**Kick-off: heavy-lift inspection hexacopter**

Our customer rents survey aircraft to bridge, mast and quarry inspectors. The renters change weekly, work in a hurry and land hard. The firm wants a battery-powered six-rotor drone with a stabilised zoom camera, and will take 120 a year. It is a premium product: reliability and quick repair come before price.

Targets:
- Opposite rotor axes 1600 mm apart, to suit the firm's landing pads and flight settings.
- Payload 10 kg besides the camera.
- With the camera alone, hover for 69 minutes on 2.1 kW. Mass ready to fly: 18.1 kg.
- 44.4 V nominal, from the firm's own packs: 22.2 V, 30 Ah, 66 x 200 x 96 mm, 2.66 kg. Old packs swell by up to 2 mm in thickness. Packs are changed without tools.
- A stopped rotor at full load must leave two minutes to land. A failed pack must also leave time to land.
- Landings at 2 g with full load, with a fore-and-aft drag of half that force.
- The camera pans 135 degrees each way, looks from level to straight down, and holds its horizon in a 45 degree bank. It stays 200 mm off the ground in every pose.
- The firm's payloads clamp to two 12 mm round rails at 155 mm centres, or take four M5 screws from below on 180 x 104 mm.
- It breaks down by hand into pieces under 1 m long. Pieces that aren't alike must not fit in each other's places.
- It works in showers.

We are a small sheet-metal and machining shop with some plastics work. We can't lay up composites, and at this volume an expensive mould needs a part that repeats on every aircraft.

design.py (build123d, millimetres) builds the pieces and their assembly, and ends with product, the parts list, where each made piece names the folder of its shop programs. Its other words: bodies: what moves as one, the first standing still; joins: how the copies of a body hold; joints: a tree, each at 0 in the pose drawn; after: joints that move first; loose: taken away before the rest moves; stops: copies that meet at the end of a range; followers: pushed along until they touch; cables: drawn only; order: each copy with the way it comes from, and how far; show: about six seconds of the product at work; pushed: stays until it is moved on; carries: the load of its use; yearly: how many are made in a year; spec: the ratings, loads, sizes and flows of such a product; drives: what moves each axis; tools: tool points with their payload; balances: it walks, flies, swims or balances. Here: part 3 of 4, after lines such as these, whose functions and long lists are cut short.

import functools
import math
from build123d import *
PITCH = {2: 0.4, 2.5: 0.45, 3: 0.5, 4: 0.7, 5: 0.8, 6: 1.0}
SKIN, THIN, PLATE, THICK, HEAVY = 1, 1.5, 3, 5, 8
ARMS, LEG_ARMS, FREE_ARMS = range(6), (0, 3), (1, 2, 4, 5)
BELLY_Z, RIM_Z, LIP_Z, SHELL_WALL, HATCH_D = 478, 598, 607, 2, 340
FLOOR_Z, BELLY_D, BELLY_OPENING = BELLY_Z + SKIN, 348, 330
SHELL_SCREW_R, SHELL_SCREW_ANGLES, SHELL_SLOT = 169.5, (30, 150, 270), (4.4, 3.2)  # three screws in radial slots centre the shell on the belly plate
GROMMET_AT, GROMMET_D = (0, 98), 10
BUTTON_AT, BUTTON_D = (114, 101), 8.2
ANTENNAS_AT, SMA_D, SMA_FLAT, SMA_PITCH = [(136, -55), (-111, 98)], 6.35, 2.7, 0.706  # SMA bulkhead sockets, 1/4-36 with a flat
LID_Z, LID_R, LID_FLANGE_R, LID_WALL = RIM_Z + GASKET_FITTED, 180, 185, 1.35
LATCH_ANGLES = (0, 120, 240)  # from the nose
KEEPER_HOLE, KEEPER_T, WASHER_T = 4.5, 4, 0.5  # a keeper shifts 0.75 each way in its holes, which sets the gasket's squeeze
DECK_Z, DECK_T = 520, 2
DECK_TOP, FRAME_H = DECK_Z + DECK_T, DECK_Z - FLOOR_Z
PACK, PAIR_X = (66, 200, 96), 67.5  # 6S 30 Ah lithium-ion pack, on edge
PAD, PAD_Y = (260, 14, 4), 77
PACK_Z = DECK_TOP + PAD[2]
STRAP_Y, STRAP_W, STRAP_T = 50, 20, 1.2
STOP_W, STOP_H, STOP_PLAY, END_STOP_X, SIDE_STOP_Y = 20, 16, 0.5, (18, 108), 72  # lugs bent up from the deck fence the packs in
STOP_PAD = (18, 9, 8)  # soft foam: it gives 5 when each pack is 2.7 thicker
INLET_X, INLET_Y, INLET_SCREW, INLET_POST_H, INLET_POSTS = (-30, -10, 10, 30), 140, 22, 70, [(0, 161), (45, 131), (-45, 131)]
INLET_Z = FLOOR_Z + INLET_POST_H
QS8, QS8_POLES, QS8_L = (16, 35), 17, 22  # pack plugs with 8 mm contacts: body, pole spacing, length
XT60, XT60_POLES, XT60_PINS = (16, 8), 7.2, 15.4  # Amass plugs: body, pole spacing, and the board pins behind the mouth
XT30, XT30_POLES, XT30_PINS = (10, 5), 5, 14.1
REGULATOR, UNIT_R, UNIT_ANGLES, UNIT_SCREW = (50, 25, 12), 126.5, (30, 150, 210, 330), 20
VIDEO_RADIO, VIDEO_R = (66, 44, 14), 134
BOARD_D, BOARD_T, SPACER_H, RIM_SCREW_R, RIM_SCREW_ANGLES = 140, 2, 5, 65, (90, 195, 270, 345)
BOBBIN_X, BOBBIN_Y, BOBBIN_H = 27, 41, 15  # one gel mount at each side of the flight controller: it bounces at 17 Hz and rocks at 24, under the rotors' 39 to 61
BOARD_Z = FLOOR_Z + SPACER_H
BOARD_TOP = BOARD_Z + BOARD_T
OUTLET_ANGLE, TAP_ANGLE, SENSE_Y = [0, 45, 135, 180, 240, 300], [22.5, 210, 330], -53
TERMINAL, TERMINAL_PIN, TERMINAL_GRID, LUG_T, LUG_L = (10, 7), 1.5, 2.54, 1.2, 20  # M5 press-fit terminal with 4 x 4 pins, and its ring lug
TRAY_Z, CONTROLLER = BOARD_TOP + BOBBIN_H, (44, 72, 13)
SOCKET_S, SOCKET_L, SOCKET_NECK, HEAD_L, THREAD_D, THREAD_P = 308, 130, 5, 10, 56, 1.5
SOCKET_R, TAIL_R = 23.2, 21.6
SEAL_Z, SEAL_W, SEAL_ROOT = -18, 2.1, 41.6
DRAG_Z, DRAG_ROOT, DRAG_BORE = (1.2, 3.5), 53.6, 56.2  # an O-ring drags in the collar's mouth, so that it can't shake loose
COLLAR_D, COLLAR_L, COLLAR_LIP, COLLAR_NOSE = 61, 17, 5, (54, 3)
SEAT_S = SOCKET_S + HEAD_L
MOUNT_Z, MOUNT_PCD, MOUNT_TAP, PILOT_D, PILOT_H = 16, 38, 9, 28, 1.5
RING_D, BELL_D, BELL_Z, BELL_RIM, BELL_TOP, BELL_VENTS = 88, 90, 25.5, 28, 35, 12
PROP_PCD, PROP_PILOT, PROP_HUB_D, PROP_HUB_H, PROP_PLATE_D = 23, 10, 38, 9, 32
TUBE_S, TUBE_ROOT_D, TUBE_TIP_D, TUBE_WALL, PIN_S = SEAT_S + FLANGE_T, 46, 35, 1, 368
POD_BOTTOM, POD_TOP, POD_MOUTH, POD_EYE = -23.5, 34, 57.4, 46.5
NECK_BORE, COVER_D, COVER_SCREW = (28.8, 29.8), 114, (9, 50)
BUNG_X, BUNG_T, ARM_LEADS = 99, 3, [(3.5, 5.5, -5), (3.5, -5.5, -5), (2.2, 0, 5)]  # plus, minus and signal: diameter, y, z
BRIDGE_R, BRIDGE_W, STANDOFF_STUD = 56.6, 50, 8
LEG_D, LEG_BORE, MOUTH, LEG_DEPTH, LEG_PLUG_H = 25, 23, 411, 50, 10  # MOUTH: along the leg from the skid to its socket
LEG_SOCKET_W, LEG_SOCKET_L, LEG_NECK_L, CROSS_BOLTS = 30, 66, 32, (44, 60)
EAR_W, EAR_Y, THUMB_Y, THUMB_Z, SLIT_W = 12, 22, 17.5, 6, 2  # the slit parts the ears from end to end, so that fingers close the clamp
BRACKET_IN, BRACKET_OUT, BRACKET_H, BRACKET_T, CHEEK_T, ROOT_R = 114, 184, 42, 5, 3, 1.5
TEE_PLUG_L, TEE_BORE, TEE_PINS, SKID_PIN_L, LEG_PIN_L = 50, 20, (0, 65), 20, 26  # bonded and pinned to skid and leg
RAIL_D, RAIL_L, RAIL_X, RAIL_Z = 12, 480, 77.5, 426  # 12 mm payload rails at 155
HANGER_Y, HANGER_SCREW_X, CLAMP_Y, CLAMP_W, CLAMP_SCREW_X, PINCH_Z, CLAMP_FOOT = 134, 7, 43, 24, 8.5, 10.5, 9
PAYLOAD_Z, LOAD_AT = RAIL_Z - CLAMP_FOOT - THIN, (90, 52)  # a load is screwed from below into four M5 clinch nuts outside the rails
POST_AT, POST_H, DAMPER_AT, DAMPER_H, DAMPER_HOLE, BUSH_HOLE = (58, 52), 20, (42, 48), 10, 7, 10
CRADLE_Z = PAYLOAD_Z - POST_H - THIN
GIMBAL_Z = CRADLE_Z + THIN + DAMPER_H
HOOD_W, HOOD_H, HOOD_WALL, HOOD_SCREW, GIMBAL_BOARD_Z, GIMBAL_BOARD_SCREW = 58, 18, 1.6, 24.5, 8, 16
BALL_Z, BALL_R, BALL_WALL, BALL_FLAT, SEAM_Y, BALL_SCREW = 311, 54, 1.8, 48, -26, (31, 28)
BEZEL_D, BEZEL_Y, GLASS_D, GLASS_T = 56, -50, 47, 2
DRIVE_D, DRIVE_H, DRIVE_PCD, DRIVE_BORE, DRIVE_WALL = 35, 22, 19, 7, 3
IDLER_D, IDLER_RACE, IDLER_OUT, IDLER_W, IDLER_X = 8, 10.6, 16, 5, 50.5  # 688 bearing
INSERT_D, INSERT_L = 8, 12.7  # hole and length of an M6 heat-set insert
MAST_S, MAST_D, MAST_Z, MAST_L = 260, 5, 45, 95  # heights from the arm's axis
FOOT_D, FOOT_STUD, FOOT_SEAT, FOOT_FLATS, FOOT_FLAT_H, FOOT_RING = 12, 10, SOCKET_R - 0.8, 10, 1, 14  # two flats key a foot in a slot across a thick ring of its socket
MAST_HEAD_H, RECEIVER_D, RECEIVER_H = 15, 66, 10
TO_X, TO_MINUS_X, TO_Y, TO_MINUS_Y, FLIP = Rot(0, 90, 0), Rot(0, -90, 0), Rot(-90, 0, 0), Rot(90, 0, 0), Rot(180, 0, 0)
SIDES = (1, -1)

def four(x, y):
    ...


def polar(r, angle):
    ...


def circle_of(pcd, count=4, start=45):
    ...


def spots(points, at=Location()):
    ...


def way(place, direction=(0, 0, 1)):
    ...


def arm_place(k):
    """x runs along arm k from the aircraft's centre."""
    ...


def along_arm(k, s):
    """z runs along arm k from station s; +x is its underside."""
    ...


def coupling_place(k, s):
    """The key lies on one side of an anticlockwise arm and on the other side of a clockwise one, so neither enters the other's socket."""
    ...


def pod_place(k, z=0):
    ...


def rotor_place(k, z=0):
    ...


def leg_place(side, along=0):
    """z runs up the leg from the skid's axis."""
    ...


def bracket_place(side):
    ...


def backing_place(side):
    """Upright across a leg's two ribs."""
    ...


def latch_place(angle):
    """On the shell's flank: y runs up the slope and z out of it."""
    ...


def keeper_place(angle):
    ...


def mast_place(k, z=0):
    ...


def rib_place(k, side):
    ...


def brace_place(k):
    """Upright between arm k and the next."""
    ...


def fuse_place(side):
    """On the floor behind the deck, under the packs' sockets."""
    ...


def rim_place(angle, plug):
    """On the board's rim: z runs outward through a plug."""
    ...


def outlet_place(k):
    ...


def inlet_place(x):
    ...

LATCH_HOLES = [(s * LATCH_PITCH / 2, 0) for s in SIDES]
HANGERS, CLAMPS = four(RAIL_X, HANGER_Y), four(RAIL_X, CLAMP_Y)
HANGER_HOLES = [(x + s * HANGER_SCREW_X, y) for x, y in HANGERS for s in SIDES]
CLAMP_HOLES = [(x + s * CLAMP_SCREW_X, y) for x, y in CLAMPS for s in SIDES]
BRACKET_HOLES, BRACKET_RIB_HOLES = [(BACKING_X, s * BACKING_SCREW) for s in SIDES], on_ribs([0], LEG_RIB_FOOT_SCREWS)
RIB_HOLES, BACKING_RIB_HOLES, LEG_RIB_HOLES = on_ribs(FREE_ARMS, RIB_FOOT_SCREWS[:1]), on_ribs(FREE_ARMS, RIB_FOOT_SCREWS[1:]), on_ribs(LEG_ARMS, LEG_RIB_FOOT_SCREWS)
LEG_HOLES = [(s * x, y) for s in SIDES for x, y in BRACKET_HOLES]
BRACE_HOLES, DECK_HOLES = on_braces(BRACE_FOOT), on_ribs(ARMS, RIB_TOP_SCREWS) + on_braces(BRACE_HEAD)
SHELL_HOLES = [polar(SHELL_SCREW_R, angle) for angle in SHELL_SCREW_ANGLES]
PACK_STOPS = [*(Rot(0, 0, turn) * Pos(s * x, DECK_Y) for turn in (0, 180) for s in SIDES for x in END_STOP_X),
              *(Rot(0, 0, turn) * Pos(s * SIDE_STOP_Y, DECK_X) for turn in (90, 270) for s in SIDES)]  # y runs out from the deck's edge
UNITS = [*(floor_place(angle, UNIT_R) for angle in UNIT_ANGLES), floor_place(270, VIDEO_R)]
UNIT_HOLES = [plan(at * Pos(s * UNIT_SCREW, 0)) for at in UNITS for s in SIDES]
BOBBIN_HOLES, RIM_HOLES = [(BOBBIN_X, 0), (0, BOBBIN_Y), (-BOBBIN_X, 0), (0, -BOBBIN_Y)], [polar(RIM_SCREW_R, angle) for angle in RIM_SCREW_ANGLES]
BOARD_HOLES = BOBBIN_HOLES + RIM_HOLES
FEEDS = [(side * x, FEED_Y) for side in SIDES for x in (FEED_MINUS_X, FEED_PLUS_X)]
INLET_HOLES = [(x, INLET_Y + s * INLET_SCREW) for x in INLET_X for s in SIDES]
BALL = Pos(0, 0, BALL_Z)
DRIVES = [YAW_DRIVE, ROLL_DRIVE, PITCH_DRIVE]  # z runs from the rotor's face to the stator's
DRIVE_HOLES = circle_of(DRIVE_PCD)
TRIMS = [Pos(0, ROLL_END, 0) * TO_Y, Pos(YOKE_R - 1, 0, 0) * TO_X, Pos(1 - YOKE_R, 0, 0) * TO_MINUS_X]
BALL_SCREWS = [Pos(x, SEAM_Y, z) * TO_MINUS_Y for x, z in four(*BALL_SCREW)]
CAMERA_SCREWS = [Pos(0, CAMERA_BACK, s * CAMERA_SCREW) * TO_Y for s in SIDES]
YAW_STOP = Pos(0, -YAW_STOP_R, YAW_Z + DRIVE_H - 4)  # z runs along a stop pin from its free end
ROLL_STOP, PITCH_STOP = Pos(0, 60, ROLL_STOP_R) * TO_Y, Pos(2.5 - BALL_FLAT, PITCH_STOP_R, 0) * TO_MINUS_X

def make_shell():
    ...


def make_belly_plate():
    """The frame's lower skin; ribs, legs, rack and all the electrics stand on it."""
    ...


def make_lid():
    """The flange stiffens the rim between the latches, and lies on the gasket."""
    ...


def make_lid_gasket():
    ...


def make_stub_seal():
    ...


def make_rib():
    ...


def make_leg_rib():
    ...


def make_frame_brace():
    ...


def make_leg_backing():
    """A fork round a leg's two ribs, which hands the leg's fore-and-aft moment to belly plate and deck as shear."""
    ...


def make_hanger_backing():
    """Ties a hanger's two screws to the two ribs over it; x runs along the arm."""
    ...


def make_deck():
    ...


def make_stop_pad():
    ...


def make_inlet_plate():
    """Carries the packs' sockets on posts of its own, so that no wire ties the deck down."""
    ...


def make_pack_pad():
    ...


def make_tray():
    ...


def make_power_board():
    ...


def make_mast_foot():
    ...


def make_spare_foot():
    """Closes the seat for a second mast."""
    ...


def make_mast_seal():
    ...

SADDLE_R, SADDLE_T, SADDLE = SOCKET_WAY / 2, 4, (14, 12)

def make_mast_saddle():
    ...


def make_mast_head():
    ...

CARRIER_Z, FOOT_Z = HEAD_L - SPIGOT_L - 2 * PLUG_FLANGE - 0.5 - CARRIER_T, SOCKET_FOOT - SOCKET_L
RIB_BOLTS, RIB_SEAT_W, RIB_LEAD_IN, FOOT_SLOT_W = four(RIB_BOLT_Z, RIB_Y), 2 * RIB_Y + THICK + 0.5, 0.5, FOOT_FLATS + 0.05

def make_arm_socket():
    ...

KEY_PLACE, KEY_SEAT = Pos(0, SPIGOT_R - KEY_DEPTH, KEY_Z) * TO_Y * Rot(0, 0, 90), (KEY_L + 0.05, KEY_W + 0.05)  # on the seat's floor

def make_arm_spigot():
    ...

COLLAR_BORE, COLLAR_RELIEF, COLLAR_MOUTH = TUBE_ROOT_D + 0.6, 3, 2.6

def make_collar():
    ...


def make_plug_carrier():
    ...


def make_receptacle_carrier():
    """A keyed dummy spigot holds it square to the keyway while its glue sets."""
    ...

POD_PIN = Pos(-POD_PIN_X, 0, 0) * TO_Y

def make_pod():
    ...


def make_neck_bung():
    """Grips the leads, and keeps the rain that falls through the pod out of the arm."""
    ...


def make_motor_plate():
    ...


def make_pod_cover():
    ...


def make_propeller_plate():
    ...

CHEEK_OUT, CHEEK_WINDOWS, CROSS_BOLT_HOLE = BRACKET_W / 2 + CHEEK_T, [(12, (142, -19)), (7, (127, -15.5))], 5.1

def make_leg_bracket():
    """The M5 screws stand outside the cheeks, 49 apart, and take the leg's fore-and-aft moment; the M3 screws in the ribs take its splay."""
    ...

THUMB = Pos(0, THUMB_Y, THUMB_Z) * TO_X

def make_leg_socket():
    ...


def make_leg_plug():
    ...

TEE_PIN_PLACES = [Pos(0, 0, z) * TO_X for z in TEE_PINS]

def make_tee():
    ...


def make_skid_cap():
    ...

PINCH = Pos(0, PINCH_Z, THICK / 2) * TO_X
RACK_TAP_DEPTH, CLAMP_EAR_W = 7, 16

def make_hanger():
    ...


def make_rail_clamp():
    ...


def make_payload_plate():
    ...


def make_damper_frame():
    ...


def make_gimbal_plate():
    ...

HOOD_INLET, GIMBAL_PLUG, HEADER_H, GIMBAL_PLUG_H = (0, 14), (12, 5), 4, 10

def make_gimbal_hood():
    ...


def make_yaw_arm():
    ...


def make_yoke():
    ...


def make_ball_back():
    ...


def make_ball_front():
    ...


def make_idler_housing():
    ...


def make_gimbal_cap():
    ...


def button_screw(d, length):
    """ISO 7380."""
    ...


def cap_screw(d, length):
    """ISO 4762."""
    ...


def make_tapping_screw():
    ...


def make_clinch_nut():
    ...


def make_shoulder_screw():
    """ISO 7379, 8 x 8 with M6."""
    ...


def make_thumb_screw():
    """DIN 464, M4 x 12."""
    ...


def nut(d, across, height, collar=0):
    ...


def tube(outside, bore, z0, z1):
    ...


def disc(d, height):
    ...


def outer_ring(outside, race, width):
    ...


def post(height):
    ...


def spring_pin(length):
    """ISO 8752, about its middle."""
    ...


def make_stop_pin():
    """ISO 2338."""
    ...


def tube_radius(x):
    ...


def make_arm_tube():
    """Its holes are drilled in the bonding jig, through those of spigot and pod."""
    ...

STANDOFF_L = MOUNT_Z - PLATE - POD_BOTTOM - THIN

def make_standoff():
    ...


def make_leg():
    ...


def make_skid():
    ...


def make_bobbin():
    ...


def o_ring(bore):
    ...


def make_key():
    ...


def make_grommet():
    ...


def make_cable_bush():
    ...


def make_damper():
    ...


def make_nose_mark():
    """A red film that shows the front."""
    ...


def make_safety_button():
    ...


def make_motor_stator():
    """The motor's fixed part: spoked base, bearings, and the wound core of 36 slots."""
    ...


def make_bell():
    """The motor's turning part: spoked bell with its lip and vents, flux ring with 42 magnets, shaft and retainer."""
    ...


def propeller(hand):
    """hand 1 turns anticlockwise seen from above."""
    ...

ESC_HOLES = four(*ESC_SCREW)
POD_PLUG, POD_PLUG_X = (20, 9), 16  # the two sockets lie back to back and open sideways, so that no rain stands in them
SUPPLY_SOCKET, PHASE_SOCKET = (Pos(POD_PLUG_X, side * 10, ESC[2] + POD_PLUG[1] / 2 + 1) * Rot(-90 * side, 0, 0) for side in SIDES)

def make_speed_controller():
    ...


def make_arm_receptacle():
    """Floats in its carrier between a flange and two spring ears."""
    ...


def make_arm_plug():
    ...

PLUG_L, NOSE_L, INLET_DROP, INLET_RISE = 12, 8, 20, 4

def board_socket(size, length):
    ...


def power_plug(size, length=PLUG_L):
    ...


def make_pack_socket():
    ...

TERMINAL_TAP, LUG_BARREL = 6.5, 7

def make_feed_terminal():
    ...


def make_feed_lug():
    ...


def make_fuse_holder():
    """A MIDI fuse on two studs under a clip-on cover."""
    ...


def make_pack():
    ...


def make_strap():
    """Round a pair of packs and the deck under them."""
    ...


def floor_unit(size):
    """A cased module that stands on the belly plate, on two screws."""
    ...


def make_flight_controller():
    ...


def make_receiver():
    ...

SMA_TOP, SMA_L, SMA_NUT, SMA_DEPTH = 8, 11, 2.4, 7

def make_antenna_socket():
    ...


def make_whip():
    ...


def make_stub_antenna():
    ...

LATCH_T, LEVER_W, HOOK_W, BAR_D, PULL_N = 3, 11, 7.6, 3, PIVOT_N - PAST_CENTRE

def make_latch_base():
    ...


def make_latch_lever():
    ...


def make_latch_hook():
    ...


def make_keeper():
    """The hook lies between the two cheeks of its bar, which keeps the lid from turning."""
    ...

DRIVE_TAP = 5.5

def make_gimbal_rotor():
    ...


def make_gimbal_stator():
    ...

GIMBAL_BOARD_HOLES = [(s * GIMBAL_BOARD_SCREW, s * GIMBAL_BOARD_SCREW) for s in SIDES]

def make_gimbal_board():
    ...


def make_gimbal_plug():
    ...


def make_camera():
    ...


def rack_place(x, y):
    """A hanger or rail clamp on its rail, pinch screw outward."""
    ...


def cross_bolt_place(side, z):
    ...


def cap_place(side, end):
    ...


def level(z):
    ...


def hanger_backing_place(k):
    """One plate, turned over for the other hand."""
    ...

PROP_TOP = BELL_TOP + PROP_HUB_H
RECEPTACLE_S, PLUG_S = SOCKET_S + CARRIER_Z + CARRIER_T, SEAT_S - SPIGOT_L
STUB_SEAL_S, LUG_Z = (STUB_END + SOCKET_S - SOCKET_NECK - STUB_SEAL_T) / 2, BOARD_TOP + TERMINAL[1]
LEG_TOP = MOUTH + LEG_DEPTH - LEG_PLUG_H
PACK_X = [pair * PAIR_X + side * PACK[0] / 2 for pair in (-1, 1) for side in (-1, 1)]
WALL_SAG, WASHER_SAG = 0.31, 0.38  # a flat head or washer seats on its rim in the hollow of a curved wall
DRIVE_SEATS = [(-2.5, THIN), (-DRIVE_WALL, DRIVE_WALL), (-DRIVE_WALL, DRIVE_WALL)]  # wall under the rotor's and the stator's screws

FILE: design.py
HOOD_Z, ANTENNA_Z = GIMBAL_Z + THIN, FLOOR_Z - SMA_L + SMA_DEPTH

if __name__ == "__main__":
    m3 = {length: button_screw(3, length) for length in (5, 6, 8, 10, 12)}
    m25, m4_10, m5 = button_screw(2.5, 6), button_screw(4, 10), {length: button_screw(5, length) for length in (6, 16, 45)}
    cap2, cap3_12, cap3_16, cap3_20, cap4 = cap_screw(2, 6), cap_screw(3, 12), cap_screw(3, 16), cap_screw(3, 20), cap_screw(4, 10)
    tapping, thumb, lock_nut, thin_nut = make_tapping_screw(), make_thumb_screw(), nut(5, 8, 4.7, 1.5), nut(6, 10, 3)
    m3_nut, m3_lock_nut, clinch_nut, brace = nut(3, 5.5, 2.4), nut(3, 5.5, 2.4, 1.6), make_clinch_nut(), make_frame_brace()
    rib, leg_backing, hanger_backing, pad, pack, strap = make_rib(), make_leg_backing(), make_hanger_backing(), make_pack_pad(), make_pack(), make_strap()
    leg_rib, stop_pad, fuse_holder, washer, inlet_post = make_leg_rib(), make_stop_pad(), make_fuse_holder(), tube(7, 3.2, 0, WASHER_T), post(INLET_POST_H)
    pack_socket, pack_plug, terminal, lug = make_pack_socket(), power_plug(QS8, QS8_L), make_feed_terminal(), make_feed_lug()
    xt60, outlet = power_plug(XT60), board_socket(XT60, XT60_PINS + 2)
    xt30, tap, sma, sma_nut = power_plug(XT30), board_socket(XT30, XT30_PINS + 2), make_antenna_socket(), nut(SMA_D, 8, SMA_NUT)
    unit, spacer, bobbin, mast_seal, stub_seal = floor_unit(REGULATOR), tube(6, 3.2, 0, SPACER_H), make_bobbin(), make_mast_seal(), make_stub_seal()
    latch, lever, hook, keeper, saddle = make_latch_base(), make_latch_lever(), make_latch_hook(), make_keeper(), make_mast_saddle()
    socket, spigot, collar, seal, drag_ring = make_arm_socket(), make_arm_spigot(), make_collar(), o_ring(41), o_ring(53)
    receptacle_carrier, plug_carrier = make_receptacle_carrier(), make_plug_carrier()
    key, receptacle, arm_plug, bung, pod_pin = make_key(), make_arm_receptacle(), make_arm_plug(), make_neck_bung(), spring_pin(TUBE_TIP_D)
    arm_tube, pod, insert, motor_plate, cover, esc = make_arm_tube(), make_pod(), tube(4, 3, -6, 0), make_motor_plate(), make_pod_cover(), make_speed_controller()
    standoff, pod_plug, stator, bell = make_standoff(), power_plug(POD_PLUG), make_motor_stator(), make_bell()
    left_hand, right_hand, prop_plate = propeller(1), propeller(-1), make_propeller_plate()
    bracket, leg_socket, leg_plug, tee, skid_cap = make_leg_bracket(), make_leg_socket(), make_leg_plug(), make_tee(), make_skid_cap()
    leg, skid, skid_pin, leg_pin = make_leg(), make_skid(), spring_pin(SKID_PIN_L), spring_pin(LEG_PIN_L)
    hanger, rail_clamp, rail, rack_post, damper = make_hanger(), make_rail_clamp(), tube(RAIL_D, RAIL_D - 2, -RAIL_L / 2, RAIL_L / 2), post(POST_H), make_damper()
    gimbal_rotor, gimbal_stator, trim, stop_pin = make_gimbal_rotor(), make_gimbal_stator(), make_gimbal_cap(), make_stop_pin()
    assembly = Compound(children=[
        Location() * make_shell(),  # Shell-1
        Location() * make_nose_mark(),  # Nose mark-1
        level(BELLY_Z) * make_belly_plate(),  # Belly plate-1
        *[at * FLIP * m3[8] for at in spots(SHELL_HOLES, level(BELLY_Z))],  # Shell screw
        *[at * m3_lock_nut for at in spots(SHELL_HOLES, level(FLOOR_Z + SHELL_WALL))],  # Shell nut
        *[rib_place(k, s) * rib for k in FREE_ARMS for s in SIDES],  # Rib
        *[at * FLIP * m3[8] for at in spots(RIB_HOLES, level(BELLY_Z))],  # Rib screw
        *[rib_place(k, s) * leg_rib for k in LEG_ARMS for s in SIDES],  # Leg rib
        *[at * FLIP * m3[12] for at in spots(LEG_RIB_HOLES, level(BELLY_Z - BRACKET_T))],  # Leg rib screw
        *[brace_place(k) * brace for k in ARMS],  # Frame brace
        *[at * FLIP * m3[8] for at in spots(BRACE_HOLES, level(BELLY_Z))],  # Brace screw
        *[backing_place(s) * leg_backing for s in SIDES],  # Leg backing
        *[hanger_backing_place(k) * hanger_backing for k in FREE_ARMS],  # Hanger backing
        *[at * FLIP * m3[10] for at in spots(BACKING_RIB_HOLES, level(BELLY_Z))],  # Backing screw
        Pos(*GROMMET_AT, BELLY_Z) * make_grommet(),  # Grommet-1
        Pos(*BUTTON_AT, BELLY_Z) * FLIP * make_safety_button(),  # Safety button-1
        Pos(*BUTTON_AT, FLOOR_Z) * nut(8, 13, 4),  # Button nut-1
        *[fuse_place(s) * fuse_holder for s in SIDES],  # Fuse holder
        *[at * sma for at in spots(ANTENNAS_AT, level(FLOOR_Z))],  # Antenna socket
        *[at * FLIP * sma_nut for at in spots(ANTENNAS_AT, level(BELLY_Z))],  # Antenna nut
        Pos(*ANTENNAS_AT[0], ANTENNA_Z) * make_whip(),  # Whip antenna-1
        Pos(*ANTENNAS_AT[1], ANTENNA_Z) * make_stub_antenna(),  # Stub antenna-1
        *[at * spacer for at in spots(BOARD_HOLES, level(FLOOR_Z))],  # Board spacer
        level(BOARD_Z) * make_power_board(),  # Power board-1
        *[outlet_place(k) * outlet for k in ARMS],  # Outlet socket
        *[outlet_place(k) * xt60 for k in ARMS],  # Outlet plug
        *[at * terminal for at in spots(FEEDS, level(BOARD_TOP))],  # Feed terminal
        *[at * lug for at in spots(FEEDS, level(LUG_Z))],  # Feed lug
        *[at * m5[6] for at in spots(FEEDS, level(LUG_Z + LUG_T))],  # Feed screw
        *[rim_place(angle, XT30) * tap for angle in TAP_ANGLE],  # Tap socket
        *[rim_place(angle, XT30) * xt30 for angle in TAP_ANGLE],  # Tap plug
        *[at * FLIP * m3[12] for at in spots(BOARD_HOLES, level(BELLY_Z))],  # Board screw
        *[at * m3_nut for at in spots(RIM_HOLES, level(BOARD_TOP))],  # Board nut
        *[at * bobbin for at in spots(BOBBIN_HOLES, level(BOARD_TOP))],  # Tray mount
        level(TRAY_Z) * make_tray(),  # Tray-1
        *[at * m3[5] for at in spots(BOBBIN_HOLES, level(TRAY_Z + THIN))],  # Tray screw
        level(TRAY_Z + THIN) * make_flight_controller(),  # Flight controller-1
        UNITS[0] * unit,  # Payload regulator-1
        UNITS[1] * unit,  # Command radio-1
        *[at * unit for at in UNITS[2:4]],  # Avionics regulator
        UNITS[4] * floor_unit(VIDEO_RADIO),  # Video radio-1
        *[at * FLIP * m3[6] for at in spots(UNIT_HOLES + INLET_POSTS, level(BELLY_Z))],  # Unit screw
        *[at * inlet_post for at in spots(INLET_POSTS, level(FLOOR_Z))],  # Inlet post
        level(INLET_Z) * make_inlet_plate(),  # Inlet plate-1
        *[at * m3[8] for at in spots(INLET_HOLES + INLET_POSTS, level(INLET_Z + PLATE))],  # Inlet screw
        *[inlet_place(x) * pack_socket for x in INLET_X],  # Pack socket
        *[inlet_place(x) * level(INLET_RISE) * pack_plug for x in INLET_X],  # Pack plug
        level(DECK_Z) * make_deck(),  # Deck-1
        *[at * m3[8] for at in spots(DECK_HOLES, level(DECK_TOP))],  # Deck screw
        *[at * m4_10 for at in spots(LEG_HOLES, level(DECK_TOP))],  # Backing top screw
        *[Pos(0, s * PAD_Y, DECK_TOP) * pad for s in SIDES],  # Pack pad
        *[level(DECK_Z) * at * Pos(0, DECK_T, STOP_H - STOP_PAD[1] / 2 - 0.5) * TO_MINUS_Y * stop_pad for at in PACK_STOPS],  # Stop pad
        *[Pos(x, 0, PACK_Z) * pack for x in PACK_X],  # Pack

        *[Pos(x, s * STRAP_Y, 0) * strap for x in (-PAIR_X, PAIR_X) for s in SIDES],  # Pack strap
        level(RIM_Z) * make_lid_gasket(),  # Lid gasket-1
        level(LID_Z) * make_lid(),  # Lid-1
        *[latch_place(a) * latch for a in LATCH_ANGLES],  # Latch base
        *[latch_place(a) * lever for a in LATCH_ANGLES],  # Latch lever
        *[latch_place(a) * hook for a in LATCH_ANGLES],  # Latch hook
        *[at * level(-SHELL_WALL - WALL_SAG) * FLIP * m3[5] for a in LATCH_ANGLES for at in spots(LATCH_HOLES, latch_place(a))],  # Latch screw
        *[keeper_place(a) * keeper for a in LATCH_ANGLES],  # Keeper
        *[at * level(-LID_WALL - WASHER_SAG) * FLIP * washer for a in LATCH_ANGLES for at in spots(LATCH_HOLES, keeper_place(a))],  # Keeper washer
        *[at * level(-LID_WALL - WASHER_SAG - WASHER_T) * FLIP * m3[6] for a in LATCH_ANGLES for at in spots(LATCH_HOLES, keeper_place(a))],  # Keeper screw
        mast_place(3, FOOT_SEAT) * make_mast_foot(),  # Mast foot-1
        mast_place(0, FOOT_SEAT) * make_spare_foot(),  # Spare foot-1
        *[mast_place(k, SOCKET_R) * mast_seal for k in (3, 0)],  # Mast seal
        *[mast_place(k, SADDLE_R - SADDLE_T) * saddle for k in (3, 0)],  # Mast saddle
        *[mast_place(k, SADDLE_R - SADDLE_T) * FLIP * thin_nut for k in (3, 0)],  # Mast nut
        mast_place(3, FOOT_SEAT) * tube(2.9, 2.3, -FOOT_STUD - 1, MAST_Z - FOOT_SEAT),  # Mast liner-1
        mast_place(3, MAST_Z) * tube(MAST_D, 3, 0, MAST_L),  # Mast-1
        mast_place(3, MAST_Z + MAST_L + 3 - MAST_HEAD_H) * make_mast_head(),  # Mast head-1
        mast_place(3, MAST_Z + MAST_L + 3) * make_receiver(),  # Satellite receiver-1
        *[coupling_place(k, SOCKET_S) * socket for k in ARMS],  # Arm socket
        *[at * cap3_12 for k in ARMS for at in spots(RIB_BOLTS, along_arm(k, SOCKET_S + FOOT_Z))],  # Socket screw
        *[along_arm(k, STUB_SEAL_S) * stub_seal for k in ARMS],  # Stub seal
        *[coupling_place(k, SEAT_S) * KEY_PLACE * key for k in ARMS],  # Key
        *[along_arm(k, SOCKET_S + sum(DRAG_Z) / 2) * drag_ring for k in ARMS],  # Collar ring
        *[coupling_place(k, SOCKET_S + CARRIER_Z) * receptacle_carrier for k in ARMS],  # Receptacle carrier
        *[along_arm(k, RECEPTACLE_S) * receptacle for k in ARMS],  # Arm receptacle
        *[coupling_place(k, PLUG_S) * plug_carrier for k in ARMS],  # Plug carrier
        *[along_arm(k, PLUG_S) * arm_plug for k in ARMS],  # Arm plug
        *[coupling_place(k, SEAT_S) * spigot for k in ARMS],  # Arm spigot
        *[along_arm(k, SEAT_S + SEAL_Z) * seal for k in ARMS],  # Arm seal
        *[along_arm(k, TUBE_S + COLLAR_LIP) * collar for k in ARMS],  # Collar
        *[along_arm(k, TUBE_S) * arm_tube for k in ARMS],  # Arm tube
        *[along_arm(k, PIN_S) * TO_X * level(tube_radius(PIN_S - TUBE_S - 2)) * m3[6] for k in ARMS],  # Tube screw
        *[pod_place(k) * pod for k in ARMS],  # Pod
        *[pod_place(k) * POD_PIN * pod_pin for k in ARMS],  # Pod pin
        *[pod_place(k) * TO_MINUS_X * level(BUNG_X) * bung for k in ARMS],  # Neck bung
        *[at * FLIP * insert for k in ARMS for at in spots(four(*COVER_SCREW), pod_place(k, MOUNT_Z))],  # Pod insert
        *[at * standoff for k in ARMS for at in spots(four(*COVER_SCREW), pod_place(k, POD_BOTTOM + THIN))],  # Pod standoff
        *[pod_place(k, POD_BOTTOM) * cover for k in ARMS],  # Pod cover
        *[at * FLIP * m3[6] for k in ARMS for at in spots(four(*COVER_SCREW), pod_place(k, POD_BOTTOM))],  # Cover screw
        *[pod_place(k, POD_BOTTOM + THIN) * esc for k in ARMS],  # Speed controller
        *[pod_place(k, POD_BOTTOM + THIN) * SUPPLY_SOCKET * pod_plug for k in ARMS],  # Supply plug
        *[pod_place(k, POD_BOTTOM + THIN) * PHASE_SOCKET * pod_plug for k in ARMS],  # Phase plug
        *[at * FLIP * m25 for k in ARMS for at in spots(ESC_HOLES, pod_place(k, POD_BOTTOM))],  # Controller screw
        *[pod_place(k, MOUNT_Z - PLATE) * motor_plate for k in ARMS],  # Motor plate
        *[at * FLIP * cap4 for k in ARMS for at in spots(circle_of(MOUNT_PCD), pod_place(k, MOUNT_Z - PLATE))],  # Motor screw
        *[pod_place(k, MOUNT_Z) * stator for k in ARMS],  # Motor stator
        *[rotor_place(k) * bell for k in ARMS],  # Bell
        *[rotor_place(k, BELL_TOP) * left_hand for k in ARMS[::2]],  # Propeller CCW
        *[rotor_place(k, BELL_TOP) * right_hand for k in ARMS[1::2]],  # Propeller CW
        *[rotor_place(k, PROP_TOP) * prop_plate for k in ARMS],  # Propeller plate
        *[at * cap3_20 for k in ARMS for at in spots(circle_of(PROP_PCD), rotor_place(k, PROP_TOP + PLATE))],  # Propeller screw
        *[bracket_place(s) * bracket for s in SIDES],  # Leg bracket
        *[at * FLIP * m5[16] for s in SIDES for at in spots(BRACKET_HOLES, bracket_place(s) * level(-BRACKET_T))],  # Bracket screw
        *[leg_place(s, MOUTH) * leg_socket for s in SIDES],  # Leg socket
        *[cross_bolt_place(s, z) * level(CHEEK_OUT) * m5[45] for s in SIDES for z in CROSS_BOLTS],  # Cross bolt
        *[cross_bolt_place(s, z) * level(-CHEEK_OUT) * FLIP * lock_nut for s in SIDES for z in CROSS_BOLTS],  # Cross bolt nut
        *[leg_place(s, MOUTH) * THUMB * level(EAR_W / 2) * thumb for s in SIDES],  # Thumb screw
        *[leg_place(s) * leg for s in SIDES],  # Leg
        *[leg_place(s, LEG_TOP) * leg_plug for s in SIDES],  # Leg plug
        *[leg_place(s) * tee for s in SIDES],  # Tee
        *[leg_place(s) * TEE_PIN_PLACES[0] * skid_pin for s in SIDES],  # Skid pin
        *[leg_place(s) * TEE_PIN_PLACES[1] * leg_pin for s in SIDES],  # Leg pin
        *[leg_place(s) * TO_Y * skid for s in SIDES],  # Skid
        *[cap_place(s, -1) * skid_cap for s in SIDES],  # Front skid cap
        *[cap_place(s, 1) * skid_cap for s in SIDES],  # Rear skid cap
        *[rack_place(*at) * hanger for at in HANGERS],  # Hanger
        *[at * m3[10] for at in spots(HANGER_HOLES, level(FLOOR_Z + PLATE))],  # Hanger screw
        *[rack_place(*at) * PINCH * level(CLAMP_W / 2) * cap3_20 for at in HANGERS],  # Hanger pinch screw
        *[Pos(s * RAIL_X, 0, RAIL_Z) * TO_Y * rail for s in SIDES],  # Rail
        *[rack_place(*at) * rail_clamp for at in CLAMPS],  # Rail clamp
        *[rack_place(*at) * PINCH * level(CLAMP_EAR_W / 2) * cap3_16 for at in CLAMPS],  # Clamp pinch screw
        level(PAYLOAD_Z) * make_payload_plate(),  # Payload plate-1
        *[at * clinch_nut for at in spots(four(*LOAD_AT), level(PAYLOAD_Z + THIN))],  # Payload nut
        *[at * FLIP * m3[6] for at in spots(CLAMP_HOLES, level(PAYLOAD_Z))],  # Payload screw
        *[at * rack_post for at in spots(four(*POST_AT), level(CRADLE_Z + THIN))],  # Post
        *[at * m3[6] for face in (level(CRADLE_Z) * FLIP, level(PAYLOAD_Z + THIN)) for at in spots(four(*POST_AT), face)],  # Post screw
        level(CRADLE_Z) * make_damper_frame(),  # Damper frame-1
        *[at * damper for at in spots(four(*DAMPER_AT), level(CRADLE_Z + THIN))],  # Damper
        level(GIMBAL_Z) * make_gimbal_plate(),  # Gimbal plate-1
        level(GIMBAL_Z) * make_cable_bush(),  # Cable bush-1
        level(HOOD_Z) * make_gimbal_hood(),  # Gimbal hood-1
        *[at * FLIP * tapping for at in spots(four(HOOD_SCREW, HOOD_SCREW), level(GIMBAL_Z))],  # Hood screw
        level(HOOD_Z + GIMBAL_BOARD_Z) * make_gimbal_board(),  # Gimbal board-1
        Pos(*HOOD_INLET, HOOD_Z + GIMBAL_BOARD_Z) * make_gimbal_plug(),  # Gimbal plug-1
        *[at * FLIP * tapping for at in spots(GIMBAL_BOARD_HOLES, level(HOOD_Z + GIMBAL_BOARD_Z - 1.6))],  # Gimbal board screw
        *[BALL * at * gimbal_stator for at in DRIVES],  # Gimbal stator
        *[BALL * at * gimbal_rotor for at in DRIVES],  # Gimbal rotor
        *[at * m25 for drive, (_, wall) in zip(DRIVES, DRIVE_SEATS) for at in spots(DRIVE_HOLES, BALL * drive * level(DRIVE_H + wall))],  # Stator screw
        *[at * FLIP * m25 for drive, (wall, _) in zip(DRIVES, DRIVE_SEATS) for at in spots(DRIVE_HOLES, BALL * drive * level(wall))],  # Rotor screw
        BALL * make_yaw_arm(),  # Yaw arm-1
        BALL * make_yoke(),  # Yoke-1
        *[BALL * at * trim for at in TRIMS],  # Gimbal cap
        BALL * TO_MINUS_X * level(IDLER_X) * make_idler_housing(),  # Idler housing-1
        BALL * TO_MINUS_X * level(IDLER_X) * outer_ring(IDLER_OUT, IDLER_RACE, IDLER_W),  # Idler bearing outer-1
        BALL * TO_MINUS_X * level(IDLER_X) * tube(IDLER_RACE, IDLER_D, 0, IDLER_W),  # Idler bearing inner-1
        BALL * TO_MINUS_X * level(BALL_FLAT) * make_shoulder_screw(),  # Idler axle-1
        BALL * TO_MINUS_X * level(BALL_FLAT) * tube(INSERT_D, 6, -INSERT_L, 0),  # Idler insert-1
        BALL * make_ball_back(),  # Ball back-1
        BALL * make_ball_front(),  # Ball front-1
        *[BALL * at * level(2) * tapping for at in BALL_SCREWS],  # Ball screw
        BALL * TO_MINUS_Y * level(-BEZEL_Y - 3.5) * disc(GLASS_D, GLASS_T),  # Window-1
        BALL * make_camera(),  # Camera-1
        *[BALL * at * level(3) * cap2 for at in CAMERA_SCREWS],  # Camera screw
        BALL * YAW_STOP * stop_pin,  # Yaw stop-1
        BALL * ROLL_STOP * stop_pin,  # Roll stop-1
        BALL * PITCH_STOP * stop_pin,  # Pitch stop-1
    ])


# ======== The product
def xyz(v):
    return [round(c, 4) for c in (v.position if isinstance(v, Location) else Vector(v))]


def copies(name, count, group=0):
    """The names of one run of copies, such as the four screws of the third pod."""
    return [f"{name}-{group * count + i + 1}" for i in range(count)]


def put(names, direction=None, travel=0):
    step = {"put": [names] if isinstance(names, str) else names}
    return step | {"from": xyz(direction), "travel": travel} if direction is not None else step


def group(name, *steps):
    return {"group": name, "steps": list(steps)}


def made(material, finish, **more):
    return {"material": material, "finish": finish, **more}


def bought(name, finish, material, grams, **more):
    return {"bought": name, "finish": finish, "material": material, "grams": grams, **more}


def standard(name, *pieces, finish="blackened steel"):
    return {piece: {"bought": name, "finish": finish} for piece in pieces}


def thread(d, z0, z1, places=(Location(),), male=False, pitch=None):
    return [{"male": male, "d": d, "pitch": pitch or PITCH[d], "from": xyz(p * level(z0)), "to": xyz(p * level(z1))} for p in places]


ALLOY, SATIN, BLACK, CARBON = "aluminium 6061-T6", "#2b2e33 paint", "#202226 anodised", "#2b2e33 plastic"
UNIT_THREADS = thread(3, 0, 6, spots([(s * UNIT_SCREW, 0) for s in SIDES]))
MOTOR = "outrunner motor 8112 with varnished windings and preloaded, sealed bearings, 120 rpm/V, 44.4 V, 26 A without a break, 40 A and 1600 W for 180 s"
GIMBAL_MOTOR = "gimbal motor 2812 with hollow shaft, bearings, magnetic encoder and CAN driver, 12 V, 0.1 N m"
LATCH = "stainless over-centre draw latch"
MADE = {
    "Shell": made("PA6", SATIN), "Lid": made("PC", SATIN), "Lid gasket": made("foam", "black foam"), "Pack pad": made("rubber EPDM", "black rubber"),
    **{name: made("foam", "black foam") for name in ("Stop pad", "Stub seal", "Mast seal")}, "Belly plate": made("aluminium 7075-T6", BLACK),
    "Power board": made("FR4", "green"), "Plug carrier": made("phenolic laminate", "black plastic"), "Receptacle carrier": made("phenolic laminate", "black plastic"),
    "Pod": made("PA6-GF30", CARBON), "Neck bung": made("rubber EPDM", "black rubber"),
    "Deck": made("aluminium 5052-H32", BLACK), "Mast foot": made("aluminium 7075-T6", BLACK), "Spare foot": made("aluminium 7075-T6", BLACK),
    "Arm socket": made(ALLOY, BLACK, threads=thread(THREAD_D, DRAG_Z[1], HEAD_L, male=True, pitch=THREAD_P)),
    "Collar": made(ALLOY, BLACK, threads=thread(THREAD_D, COLLAR_MOUTH - COLLAR_L, -COLLAR_LIP - COLLAR_RELIEF, pitch=THREAD_P)),
    "Front skid cap": made("rubber EPDM", "black rubber", folder="skid_cap"), "Rear skid cap": made("rubber EPDM", "black rubber", folder="skid_cap"),
    **{name: made("PA12", SATIN) for name in ("Gimbal hood", "Yaw arm", "Yoke", "Ball back", "Ball front")},
    **{name: made(ALLOY, BLACK) for name in (
        "Rib", "Leg rib", "Frame brace", "Leg backing", "Leg bracket", "Hanger backing", "Tray", "Inlet plate", "Mast saddle", "Mast head", "Arm spigot", "Pod cover", "Motor plate",
        "Propeller plate", "Leg socket", "Leg plug", "Tee", "Hanger", "Rail clamp", "Payload plate", "Damper frame", "Gimbal plate", "Gimbal cap", "Idler housing")},
}
BOUGHT = {
    **standard("ISO7089 M3", "Keeper washer", finish="stainless steel"), **standard("ISO7380 M3x5", "Tray screw", "Latch screw"),
    **standard("ISO7380 M3x6", "Tube screw", "Unit screw", "Keeper screw", "Cover screw", "Payload screw", "Post screw"),
    **standard("ISO7380 M3x8", "Shell screw", "Rib screw", "Brace screw", "Deck screw", "Inlet screw"), **standard("ISO7380 M3x10", "Hanger screw", "Backing screw"),
    **standard("ISO7380 M3x12", "Board screw", "Leg rib screw"), **standard("ISO7380 M2.5x6", "Controller screw", "Stator screw", "Rotor screw"),
    **standard("ISO7380 M4x10", "Backing top screw"), **standard("ISO7380 M5x16", "Bracket screw"),
    **standard("ISO7380 M5x6", "Feed screw", finish="stainless steel"), **standard("ISO7380 M5x45", "Cross bolt", finish="stainless steel"),
    **standard("ISO4762 M2x6", "Camera screw"), **standard("ISO4762 M3x12", "Socket screw"), **standard("ISO4762 M3x16", "Clamp pinch screw"),
    **standard("ISO4762 M3x20", "Propeller screw", "Hanger pinch screw"), **standard("ISO4762 M4x10", "Motor screw"),
    **standard("TAPPING 2.2x6.5", "Hood screw", "Gimbal board screw", "Ball screw"), **standard("CLINCH M5", "Payload nut", finish="zinc steel"),
    **standard("ISO4032 M3", "Board nut", finish="stainless steel"), **standard("ISO10511 M3", "Shell nut", finish="stainless steel"),
    **standard("ISO7040 M5", "Cross bolt nut", finish="stainless steel"), **standard("ISO4035 M6", "Mast nut", finish="stainless steel"),
    **standard("ORING 41x1.5", "Arm seal", finish="black rubber"), **standard("ORING 53x1.5", "Collar ring", finish="black rubber"),
    **standard("INSERT M3x6", "Pod insert", finish="brass"), **standard("ISO2338 3x10", "Yaw stop", "Roll stop", "Pitch stop"),
    **standard("BEARING 688", "Idler bearing outer", "Idler bearing inner", finish="steel"),
    **standard("ISO4035 M8x0.75", "Button nut", finish="stainless steel"),
    **{name: bought(f"stainless spring pin ISO 8752 3 x {length}", "blackened steel", "stainless steel", round(0.035 * length, 1))
       for name, length in (("Pod pin", TUBE_TIP_D), ("Skid pin", SKID_PIN_L), ("Leg pin", LEG_PIN_L))},
    "Idler insert": bought("heat-set insert M6 x 12.7, 8.5 over the knurl, for an 8 mm hole", "brass", "brass", 3, threads=thread(6, 0, -INSERT_L)),
    "Safety button": bought("sealed panel push button M8, 5 V signal", "red plastic", "plastic", 4, threads=thread(8, 0, -12, male=True, pitch=0.75)),
    "Idler axle": bought("shoulder screw ISO 7379 8 x 8 M6", "blackened steel", "steel", 10, threads=thread(6, 0, -11, male=True)),
    "Thumb screw": bought("knurled thumb screw DIN 464 M4 x 12", "blackened steel", "steel", 8, threads=thread(4, 0, -12, male=True)),
    "Key": bought("parallel key DIN 6885 A 3 x 3 x 10", "steel", "steel", 0.7),
    "Nose mark": bought("self-adhesive red outdoor film 56 x 30 x 0.3", "#e0402e plastic", "plastic", 0.7),
    "Inlet post": bought("hexagon standoff M3 x 70", BLACK, "aluminium", 4.6, threads=thread(3, 0, 7) + thread(3, INLET_POST_H, INLET_POST_H - 7)),
    "Post": bought("hexagon standoff M3 x 20", BLACK, "aluminium", 1.2, threads=thread(3, 0, 7) + thread(3, POST_H, POST_H - 7)),
    "Pod standoff": bought("hexagon standoff M3 x 35, male and female", BLACK, "aluminium", 2.3,
                           threads=thread(3, 0, 7) + thread(3, STANDOFF_L, STANDOFF_L + STANDOFF_STUD, male=True)),
    "Board spacer": bought("nylon spacer 6 x 3.2 x 5", "white plastic", "PA6", 0.1),
    "Tray mount": bought("silicone gel mount 8 x 15, M3, 0.16 N/mm", "black rubber", "silicone", 1.5, threads=thread(3, 0, 4.5) + thread(3, BOBBIN_H, BOBBIN_H - 4.5)),
    "Damper": bought("silicone damping ball for 7 mm holes", "black rubber", "silicone", 1.3),
    "Grommet": bought("rubber grommet for a 10 mm hole", "black rubber", "rubber EPDM", 0.6),
    "Cable bush": bought("nylon cable bush for a 10 mm hole", "black plastic", "PA6", 0.1), "Mast liner": bought("nylon sleeving 2.9 x 2.3", "white plastic", "PA6", 0.1),
    "Arm tube": bought("roll-wrapped tapered carbon fibre tube 46 to 35, wall 1", CARBON, "carbon fibre", 80),
    "Leg": bought("carbon fibre tube 25 x 23, ground h9", CARBON, "carbon fibre", 48), "Skid": bought("carbon fibre tube 16 x 13", CARBON, "carbon fibre", 49),
    "Rail": bought("carbon fibre tube 12 x 10", CARBON, "carbon fibre", 26), "Mast": bought("pultruded carbon fibre tube 5 x 3", CARBON, "carbon fibre", 2),
    "Propeller CCW": bought("carbon propeller 28 x 9.2 inch, anticlockwise", "#1e1f22 plastic", "carbon fibre", 90),
    "Propeller CW": bought("carbon propeller 28 x 9.2 inch, clockwise", "#1e1f22 plastic", "carbon fibre", 90),
    "Motor stator": bought(MOTOR, "copper", "steel", 190, threads=thread(4, 0, MOUNT_TAP, spots(circle_of(MOUNT_PCD)))),
    "Bell": bought(MOTOR, BLACK, "aluminium", 110, threads=thread(3, BELL_TOP, BELL_Z, spots(circle_of(PROP_PCD)))),
    "Speed controller": bought("potted brushless speed controller with heat sink, 60 A, 6 to 14 cells, 60 V", BLACK, "aluminium", 73, threads=thread(2.5, 0, 6, spots(ESC_HOLES))),
    "Supply plug": bought("sealed latching plug IP67, 2 power poles 60 A and 2 signal poles", "black plastic", "PA6", 5),
    "Phase plug": bought("sealed latching plug IP67, 3 poles, 60 A", "black plastic", "PA6", 5),
    "Arm receptacle": bought("floating blind-mate panel receptacle, 2 power poles 60 A and 2 signal poles", "yellow plastic", "PA6", 8),
    "Arm plug": bought("blind-mate panel plug, 2 power poles 60 A and 2 signal poles", "yellow plastic", "PA6", 8),
    "Tap socket": bought("XT30PW board socket, 30 A peak", "yellow plastic", "PA6", 1.5), "Tap plug": bought("XT30 plug, 30 A peak", "yellow plastic", "PA6", 1),
    "Outlet socket": bought("XT60PW board socket, 60 A peak", "yellow plastic", "PA6", 4), "Outlet plug": bought("XT60 plug, 60 A peak", "yellow plastic", "PA6", 4),
    "Feed terminal": bought("press-fit power terminal M5, 16 pins, 160 A", "tin", "brass", 5, threads=thread(5, TERMINAL[1], TERMINAL[1] - TERMINAL_TAP)),
    "Feed lug": bought("crimped ring lug M5 for 8 AWG, sleeved", "tin", "copper", 3),
    "Pack socket": bought("QS8 panel socket, 110 A without a break, 300 A peak", "black plastic", "PA6", 18,
                          threads=thread(3, -PLATE, -PLATE - 6, spots([(0, s * INLET_SCREW) for s in SIDES]))),
    "Pack plug": bought("QS8-S anti-spark plug, 110 A without a break, 300 A peak", "black plastic", "PA6", 16),
    "Pack": bought("lithium-ion battery pack 6S 22.2 V 30 Ah, 150 A, with protection board and thermistor", "#39424f plastic", "plastic", 2660),
    "Fuse holder": bought("covered holder with a MIDI fuse, 125 A 58 V", "black plastic", "PA6", 28),
    "Pack strap": bought("hook-and-loop webbing strap 20 mm", "black fabric", "fabric", 8),
    "Flight controller": bought("flight controller with redundant gyroscopes, accelerometers and barometer, 5 V 2.5 W", "#d9651f plastic", "plastic", 45),
    "Avionics regulator": bought("step-down regulator module 60 V to 5 V 5 A with fuse", BLACK, "aluminium", 20, threads=UNIT_THREADS),
    "Payload regulator": bought("step-down regulator module 60 V to 12 V 4 A with fuse", BLACK, "aluminium", 20, threads=UNIT_THREADS),
    "Command radio": bought("command and telemetry radio module, 5 V 2 W", BLACK, "aluminium", 20, threads=UNIT_THREADS),
    "Video radio": bought("1080p video radio module, 12 V 6 W", BLACK, "aluminium", 55, threads=UNIT_THREADS),
    "Antenna socket": bought("SMA bulkhead socket", "brass", "brass", 3, threads=thread(SMA_D, 0, -SMA_L, male=True, pitch=SMA_PITCH)),
    "Antenna nut": bought("SMA bulkhead nut 1/4-36 with lock washer", "brass", "brass", 0.5, threads=thread(SMA_D, 0, SMA_NUT, pitch=SMA_PITCH)),
    "Whip antenna": bought("SMA whip antenna with knuckle", "black plastic", "plastic", 9, threads=thread(SMA_D, 0, -SMA_DEPTH, pitch=SMA_PITCH)),
    "Stub antenna": bought("SMA stub antenna", "black plastic", "plastic", 6, threads=thread(SMA_D, 0, -SMA_DEPTH, pitch=SMA_PITCH)),
    "Satellite receiver": bought("GNSS receiver with compass, 5 V 0.5 W", "black plastic", "plastic", 35),
    "Latch base": bought(LATCH, "blackened steel", "stainless steel", 9, threads=thread(3, 0, LATCH_T, spots(LATCH_HOLES))),
    "Latch lever": bought(LATCH, "blackened steel", "stainless steel", 4), "Latch hook": bought(LATCH, "blackened steel", "stainless steel", 4),
    "Keeper": bought("keeper for the draw latch", "blackened steel", "stainless steel", 8, threads=thread(3, 0, KEEPER_T, spots(LATCH_HOLES))),
    "Gimbal stator": bought(GIMBAL_MOTOR, BLACK, "aluminium", 32, threads=thread(2.5, DRIVE_H, DRIVE_H - DRIVE_TAP, spots(DRIVE_HOLES))),
    "Gimbal rotor": bought(GIMBAL_MOTOR, BLACK, "aluminium", 22, threads=thread(2.5, 0, DRIVE_TAP, spots(DRIVE_HOLES))),
    "Gimbal board": bought("three-axis gimbal controller module, 12 V 1 W", "green", "FR4", 10),
    "Gimbal plug": bought("latching plug, 10 poles, 3 A", "black plastic", "PA6", 1),
    "Camera": bought("10x zoom camera block 1080p with attitude sensor, 12 V 3 W", "black plastic", "plastic", 80, threads=thread(2, 0, -5, CAMERA_SCREWS)),
    "Window": bought("coated optical window 47 x 2", "clear", "glass", 9),
}
X, Y, Z = Vector(1, 0, 0), Vector(0, 1, 0), Vector(0, 0, 1)


def propeller_of(k):
    return f"Propeller {'CW' if k % 2 else 'CCW'}-{k // 2 + 1}"


def ribs_of(k):
    return copies("Leg rib", 2, LEG_ARMS.index(k)) if k in LEG_ARMS else copies("Rib", 2, FREE_ARMS.index(k))


def rotor_body(k):
    return [f"Bell-{k + 1}", propeller_of(k), f"Propeller plate-{k + 1}", *copies("Propeller screw", 4, k)]


def arm_joins(k):
    n = k + 1
    bonded = [("Key", "Arm spigot"), ("Stub seal", "Arm socket"), ("Receptacle carrier", "Arm socket"), ("Plug carrier", "Arm spigot"), ("Arm plug", "Plug carrier"),
              ("Arm tube", "Arm spigot"), ("Pod", "Arm tube"), ("Neck bung", "Pod"), ("Motor plate", "Pod")]
    pressed = [("Pod pin", "Pod"), ("Outlet plug", "Outlet socket"), ("Supply plug", "Speed controller"), ("Phase plug", "Speed controller")]
    return [*([rib, "Belly plate-1", "glue"] for rib in ribs_of(k)), [f"Arm receptacle-{n}", f"Receptacle carrier-{n}", "snap"],
            *([f"{a}-{n}", f"{b}-{n}", "glue"] for a, b in bonded), *([f"{a}-{n}", f"{b}-{n}", "press"] for a, b in pressed),
            *([insert, f"Pod-{n}", "press"] for insert in copies("Pod insert", 4, k)), [f"Outlet socket-{n}", "Power board-1", "solder"]]


def side_joins(n):
    return [[f"Leg backing-{n}", "Belly plate-1", "glue"], [f"Fuse holder-{n}", "Belly plate-1", "glue"],
            [f"Leg plug-{n}", f"Leg-{n}", "glue"], [f"Leg socket-{n}", f"Leg-{n}", "clamp"],
            [f"Tee-{n}", f"Leg-{n}", "glue"], [f"Tee-{n}", f"Skid-{n}", "glue"], [f"Leg pin-{n}", f"Tee-{n}", "press"], [f"Skid pin-{n}", f"Tee-{n}", "press"],
            [f"Front skid cap-{n}", f"Skid-{n}", "press"], [f"Rear skid cap-{n}", f"Skid-{n}", "press"], [f"Pack pad-{n}", "Deck-1", "glue"]]


def tap_joins(n):
    return [[f"Tap socket-{n}", "Power board-1", "solder"], [f"Tap plug-{n}", f"Tap socket-{n}", "press"]]


def corner_joins(n):
    rail = f"Rail-{1 if HANGERS[n - 1][0] > 0 else 2}"
    return [[f"Hanger-{n}", rail, "clamp"], [f"Rail clamp-{n}", rail, "clamp"], [f"Damper-{n}", "Damper frame-1", "snap"], [f"Damper-{n}", "Gimbal plate-1", "snap"],
            [f"Pack plug-{n}", f"Pack socket-{n}", "press"], [f"Feed terminal-{n}", "Power board-1", "press"], [f"Payload nut-{n}", "Payload plate-1", "press"],
            *([strap, f"Pack-{n}", "tie"] for strap in copies("Pack strap", 2, (n - 1) // 2))]


def socket_steps(k):
    n, out = k + 1, way(arm_place(k), X)
    return [group(f"socket {n}", put(f"Arm socket-{n}"), put(f"Stub seal-{n}", -out, 130), put(f"Collar ring-{n}", out, 15)),
            put(f"@socket {n}", out, 130), put(copies("Socket screw", 4, k), out, 150)]


def receptacle_steps(k):
    n, out = k + 1, way(arm_place(k), X)
    return [put(f"Receptacle carrier-{n}", out, 50), put(f"Arm receptacle-{n}", out, 60)]


def arm_steps(k):
    """The pod's leads are long enough to be plugged into the controller before its cover goes on."""
    n, out, across, up = k + 1, way(arm_place(k), X), way(arm_place(k), Y), way(arm_place(k))
    return [group(f"cover {n}", put(f"Pod cover-{n}"), put(f"Speed controller-{n}", up, 10), put(copies("Controller screw", 4, k), -up, 12),
                  put(f"Supply plug-{n}", across, 15), put(f"Phase plug-{n}", -across, 15)),
            group(f"plug {n}", put(f"Plug carrier-{n}"), put(f"Arm plug-{n}", -out, 20)),
            group(f"pod {n}", put(f"Pod-{n}"), put(copies("Pod insert", 4, k), -up, 50), put(f"Neck bung-{n}", -out, 15)),
            group(f"arm {n}", put(f"Arm spigot-{n}"), put(f"@plug {n}", -out, 20), put(f"Arm seal-{n}", -out, 55), put(f"Key-{n}", way(coupling_place(k, 0), Y), 10),
                  put(f"Collar-{n}", out, 75), put(f"Arm tube-{n}", out, 60), put(f"Tube screw-{n}", -up, 12), put(f"@pod {n}", out, 40), put(f"Pod pin-{n}", across, 40),
                  put(f"Motor plate-{n}", -up, 45), put(copies("Pod standoff", 4, k), -up, 50), put([f"Motor stator-{n}", f"Bell-{n}"], up, 35),
                  put(copies("Motor screw", 4, k), -up, 50), put(f"@cover {n}", -up, 35), put(copies("Cover screw", 4, k), -up, 12)),
            put(f"@arm {n}", out, 60)]


def propeller_steps(k):
    up = way(arm_place(k))
    return [put(propeller_of(k), up, 25), put(f"Propeller plate-{k + 1}", up, 15), put(copies("Propeller screw", 4, k), up, 30)]


def mast_steps(n, k, foot):
    up = way(arm_place(k))
    return [put(foot, up, 20), *({"put": [f"Mast {name}-{n}"], "path": [xyz(-up * 12), xyz(way(arm_place(k), X) * 70)]} for name in ("saddle", "nut")),
            put(f"Mast seal-{n}", up, 85)]


def bracket_steps(n):
    return [put(f"Leg bracket-{n}", -Z, 20), put(copies("Bracket screw", 2, n - 1) + copies("Leg rib screw", 4, n - 1), -Z, 55)]


def leg_steps(n, side):
    up, across = way(leg_place(side)), way(leg_place(side), X)
    return [put(f"Leg socket-{n}", -up, 45), put(copies("Cross bolt", 2, n - 1), -Y, 50), put(copies("Cross bolt nut", 2, n - 1), Y, 15),
            group(f"leg {n}", put(f"Leg-{n}"), put(f"Leg plug-{n}", up, 45), put(f"Tee-{n}", -up, 55), put(f"Skid-{n}", -Y, 260),
                  put([f"Skid pin-{n}", f"Leg pin-{n}"], across, 30), put(f"Front skid cap-{n}", -Y, 45), put(f"Rear skid cap-{n}", Y, 45)),
            put(f"@leg {n}", -up, 55), put(f"Thumb screw-{n}", across, 25)]


def latch_steps(n, angle):
    out = way(latch_place(angle))
    return [put([f"Latch {part}-{n}" for part in ("base", "lever", "hook")], out, 20), {"put": copies("Latch screw", 2, n - 1), "path": [xyz(-out * 45), xyz(Z * 70)]}]


def keeper_steps(n, angle):
    out = way(latch_place(angle))
    return [put(f"Keeper-{n}", out, 15), put(copies("Keeper washer", 2, n - 1), -out, 35), put(copies("Keeper screw", 2, n - 1), -out, 35)]


def motor_pair(n):
    return [f"Gimbal stator-{n}", f"Gimbal rotor-{n}"]


def pinch_steps(name):
    return [put([f"{name}-1", f"{name}-4"], X, 25), put([f"{name}-2", f"{name}-3"], -X, 25)]


def each(steps, *arguments):
    return [step for a in arguments for step in steps(*(a if isinstance(a, tuple) else (a,)))]


BOTH, LATCHES = ((1, 1), (2, -1)), list(enumerate(LATCH_ANGLES, 1))
ORDER = [
    put("Shell-1"), put("Belly plate-1", -Z, 20), put(copies("Shell screw", 3), -Z, 12),
    *({"put": [f"Shell nut-{n}"], "path": [xyz(Z * 20), xyz((*polar(-20, angle), 0)), xyz(Z * 120)]} for n, angle in enumerate(SHELL_SCREW_ANGLES, 1)),
    put(copies("Leg backing", 2) + copies("Hanger backing", 4), Z, 140),
    *({"put": ribs_of(k), "path": [xyz((*polar(-30, 60 * k), 0)), xyz(Z * 140)]} for k in ARMS), put(copies("Frame brace", 6), Z, 140),
    put(copies("Rib screw", 8) + copies("Backing screw", 8) + copies("Brace screw", 12), -Z, 15), *each(bracket_steps, 1, 2),
    *each(socket_steps, *ARMS), *each(mast_steps, (1, 3, "Mast foot-1"), (2, 0, "Spare foot-1")), *each(receptacle_steps, *ARMS),
    put(copies("Hanger", 4), -Z, 15), put(copies("Hanger screw", 8), Z, 140), put("Grommet-1", -Z, 10), put("Safety button-1", -Z, 25), put("Button nut-1", Z, 140),
    put(copies("Fuse holder", 2) + copies("Antenna socket", 2), Z, 140), put(copies("Antenna nut", 2), -Z, 15), put(["Whip antenna-1", "Stub antenna-1"], -Z, 12),
    *each(latch_steps, *LATCHES), put("Nose mark-1", -Y, 20),
    group("board", put("Power board-1"), put(copies("Outlet socket", 6) + copies("Feed terminal", 4) + copies("Tap socket", 3), Z, 15)),
    put(copies("Board spacer", 8), Z, 140), put("@board", Z, 140), put(copies("Board screw", 8), -Z, 15), put(copies("Tray mount", 4) + copies("Board nut", 4), Z, 130),
    *(put(f"Outlet plug-{k + 1}", way(outlet_place(k)), 20) for k in ARMS), put(copies("Feed lug", 4), Z, 130), put(copies("Feed screw", 4), Z, 130),
    *(put(f"Tap plug-{n}", way(rim_place(angle, XT30)), 10) for n, angle in enumerate(TAP_ANGLE, 1)),
    put(["Payload regulator-1", "Command radio-1", *copies("Avionics regulator", 2), "Video radio-1", *copies("Inlet post", 3)], Z, 140), put(copies("Unit screw", 13), -Z, 12),
    put("Tray-1", Z, 120), put(copies("Tray screw", 4), Z, 120), put("Flight controller-1", Z, 120),
    group("inlets", put("Inlet plate-1"), put(copies("Pack socket", 4), -Z, 20), put(copies("Inlet screw", 8), Z, 12)),

    put("@inlets", Z, 110), put(copies("Inlet screw", 11)[8:], Z, 100),
    group("deck", put("Deck-1"), put(copies("Pack pad", 2) + copies("Stop pad", len(PACK_STOPS)), Z, 20)),
    put("@deck", Z, 110), put(copies("Deck screw", len(DECK_HOLES)) + copies("Backing top screw", 4), Z, 100), put("Lid gasket-1", Z, 20),
    group("mast", put("Mast-1"), put("Mast head-1", way(arm_place(3)), 15), put("Satellite receiver-1", way(arm_place(3)), 15)),
    put("Mast liner-1", way(arm_place(3)), 115), put("@mast", way(arm_place(3)), 60),
    *each(leg_steps, *BOTH), *each(arm_steps, *ARMS),
    group("ball", put("Ball back-1"), put("Idler insert-1", -X, 20), put(motor_pair(3), X, 30), put(copies("Rotor screw", 4, 2), -X, 85), put("Camera-1", -Y, 50),
          put(copies("Camera screw", 2), Y, 50), put("Ball front-1", -Y, 30), put(copies("Ball screw", 4), -Y, 30), put("Window-1", -Y, 10)),
    group("yoke", put("Yoke-1"), put(motor_pair(2), Y, 15), put(copies("Rotor screw", 4, 1), -Y, 95),
          put("Idler housing-1", -X, 20), put(["Idler bearing outer-1", "Idler bearing inner-1"], -X, 20),
          put("@ball", -Y, 90), put(copies("Stator screw", 4, 2), X, 25), put(["Idler axle-1", "Pitch stop-1"], -X, 35), put("Gimbal cap-2", X, 10), put("Gimbal cap-3", -X, 10)),
    group("hood", put("Gimbal hood-1"), put("Gimbal board-1", -Z, 15), put([*copies("Gimbal board screw", 2), "Yaw stop-1"], -Z, 15)),
    group("payload plate", put("Payload plate-1"), put(copies("Payload nut", 4) + copies("Rail clamp", 4), Z, 10), put(copies("Payload screw", 8), -Z, 12)),
    group("gimbal", put("Gimbal plate-1"), put(motor_pair(1), -Z, 10), put(copies("Stator screw", 4), Z, 12), put("Cable bush-1", Z, 10),
          put("@hood", Z, 10), put(copies("Hood screw", 4), -Z, 30),
          put(copies("Damper", 4), -Z, 10), put("Damper frame-1", -Z, 15), put("Yaw arm-1", -Z, 15), put(copies("Rotor screw", 4), -Z, 100), put("Roll stop-1", -Y, 20),
          put("@yoke", -Y, 115), put(copies("Stator screw", 4, 1), Y, 20), put("Gimbal cap-1", Y, 10), put(copies("Post", 4), Z, 35),
          put(copies("Post screw", 4), -Z, 15), put("@payload plate", Z, 15), put(copies("Post screw", 4, 1), Z, 25)),
    put("@gimbal", -Z, 60), put(copies("Rail", 2), -Y, 420), *pinch_steps("Hanger pinch screw"), *pinch_steps("Clamp pinch screw"), put("Gimbal plug-1", Z, 20),
    *each(propeller_steps, *ARMS), *(put(pack, Z, 110) for pack in copies("Pack", 4)),
    {"put": copies("Pack strap", 4), "in_place": "threaded"}, put(copies("Pack plug", 4), Z, 100),
    group("lid", put("Lid-1"), *each(keeper_steps, *LATCHES)),
    put("@lid", Z, 60) | {"aside": {f"Latch hook-{n}": xyz(way(latch_place(angle)) * 25) for n, angle in LATCHES}},
]


def headings(start, points, end):
    ways = [Vector(start), *((c - b).normalized() + (b - a).normalized() for a, b, c in zip(points, points[1:], points[2:])), Vector(end)]
    return [w.normalized() for w in ways]


def lead(d, finish, start, points, end, bodies=None):
    """A cable that leaves its first point along start and meets its last along end."""
    points = [p.position if isinstance(p, Location) else Vector(p) for p in points]
    stations = zip(bodies or ["frame"] * len(points), points, headings(start, points, end))
    return {"d": d, "finish": f"{finish} rubber", "through": [[body, xyz(p), xyz(w)] for body, p, w in stations]}


POLES = ((1, "red"), (-1, "black"))
CONTROLLER_Z, UNIT_H = TRAY_Z + THIN + CONTROLLER[2] / 2, REGULATOR[2]
LOOP_R = 17  # of the service loops in a pod
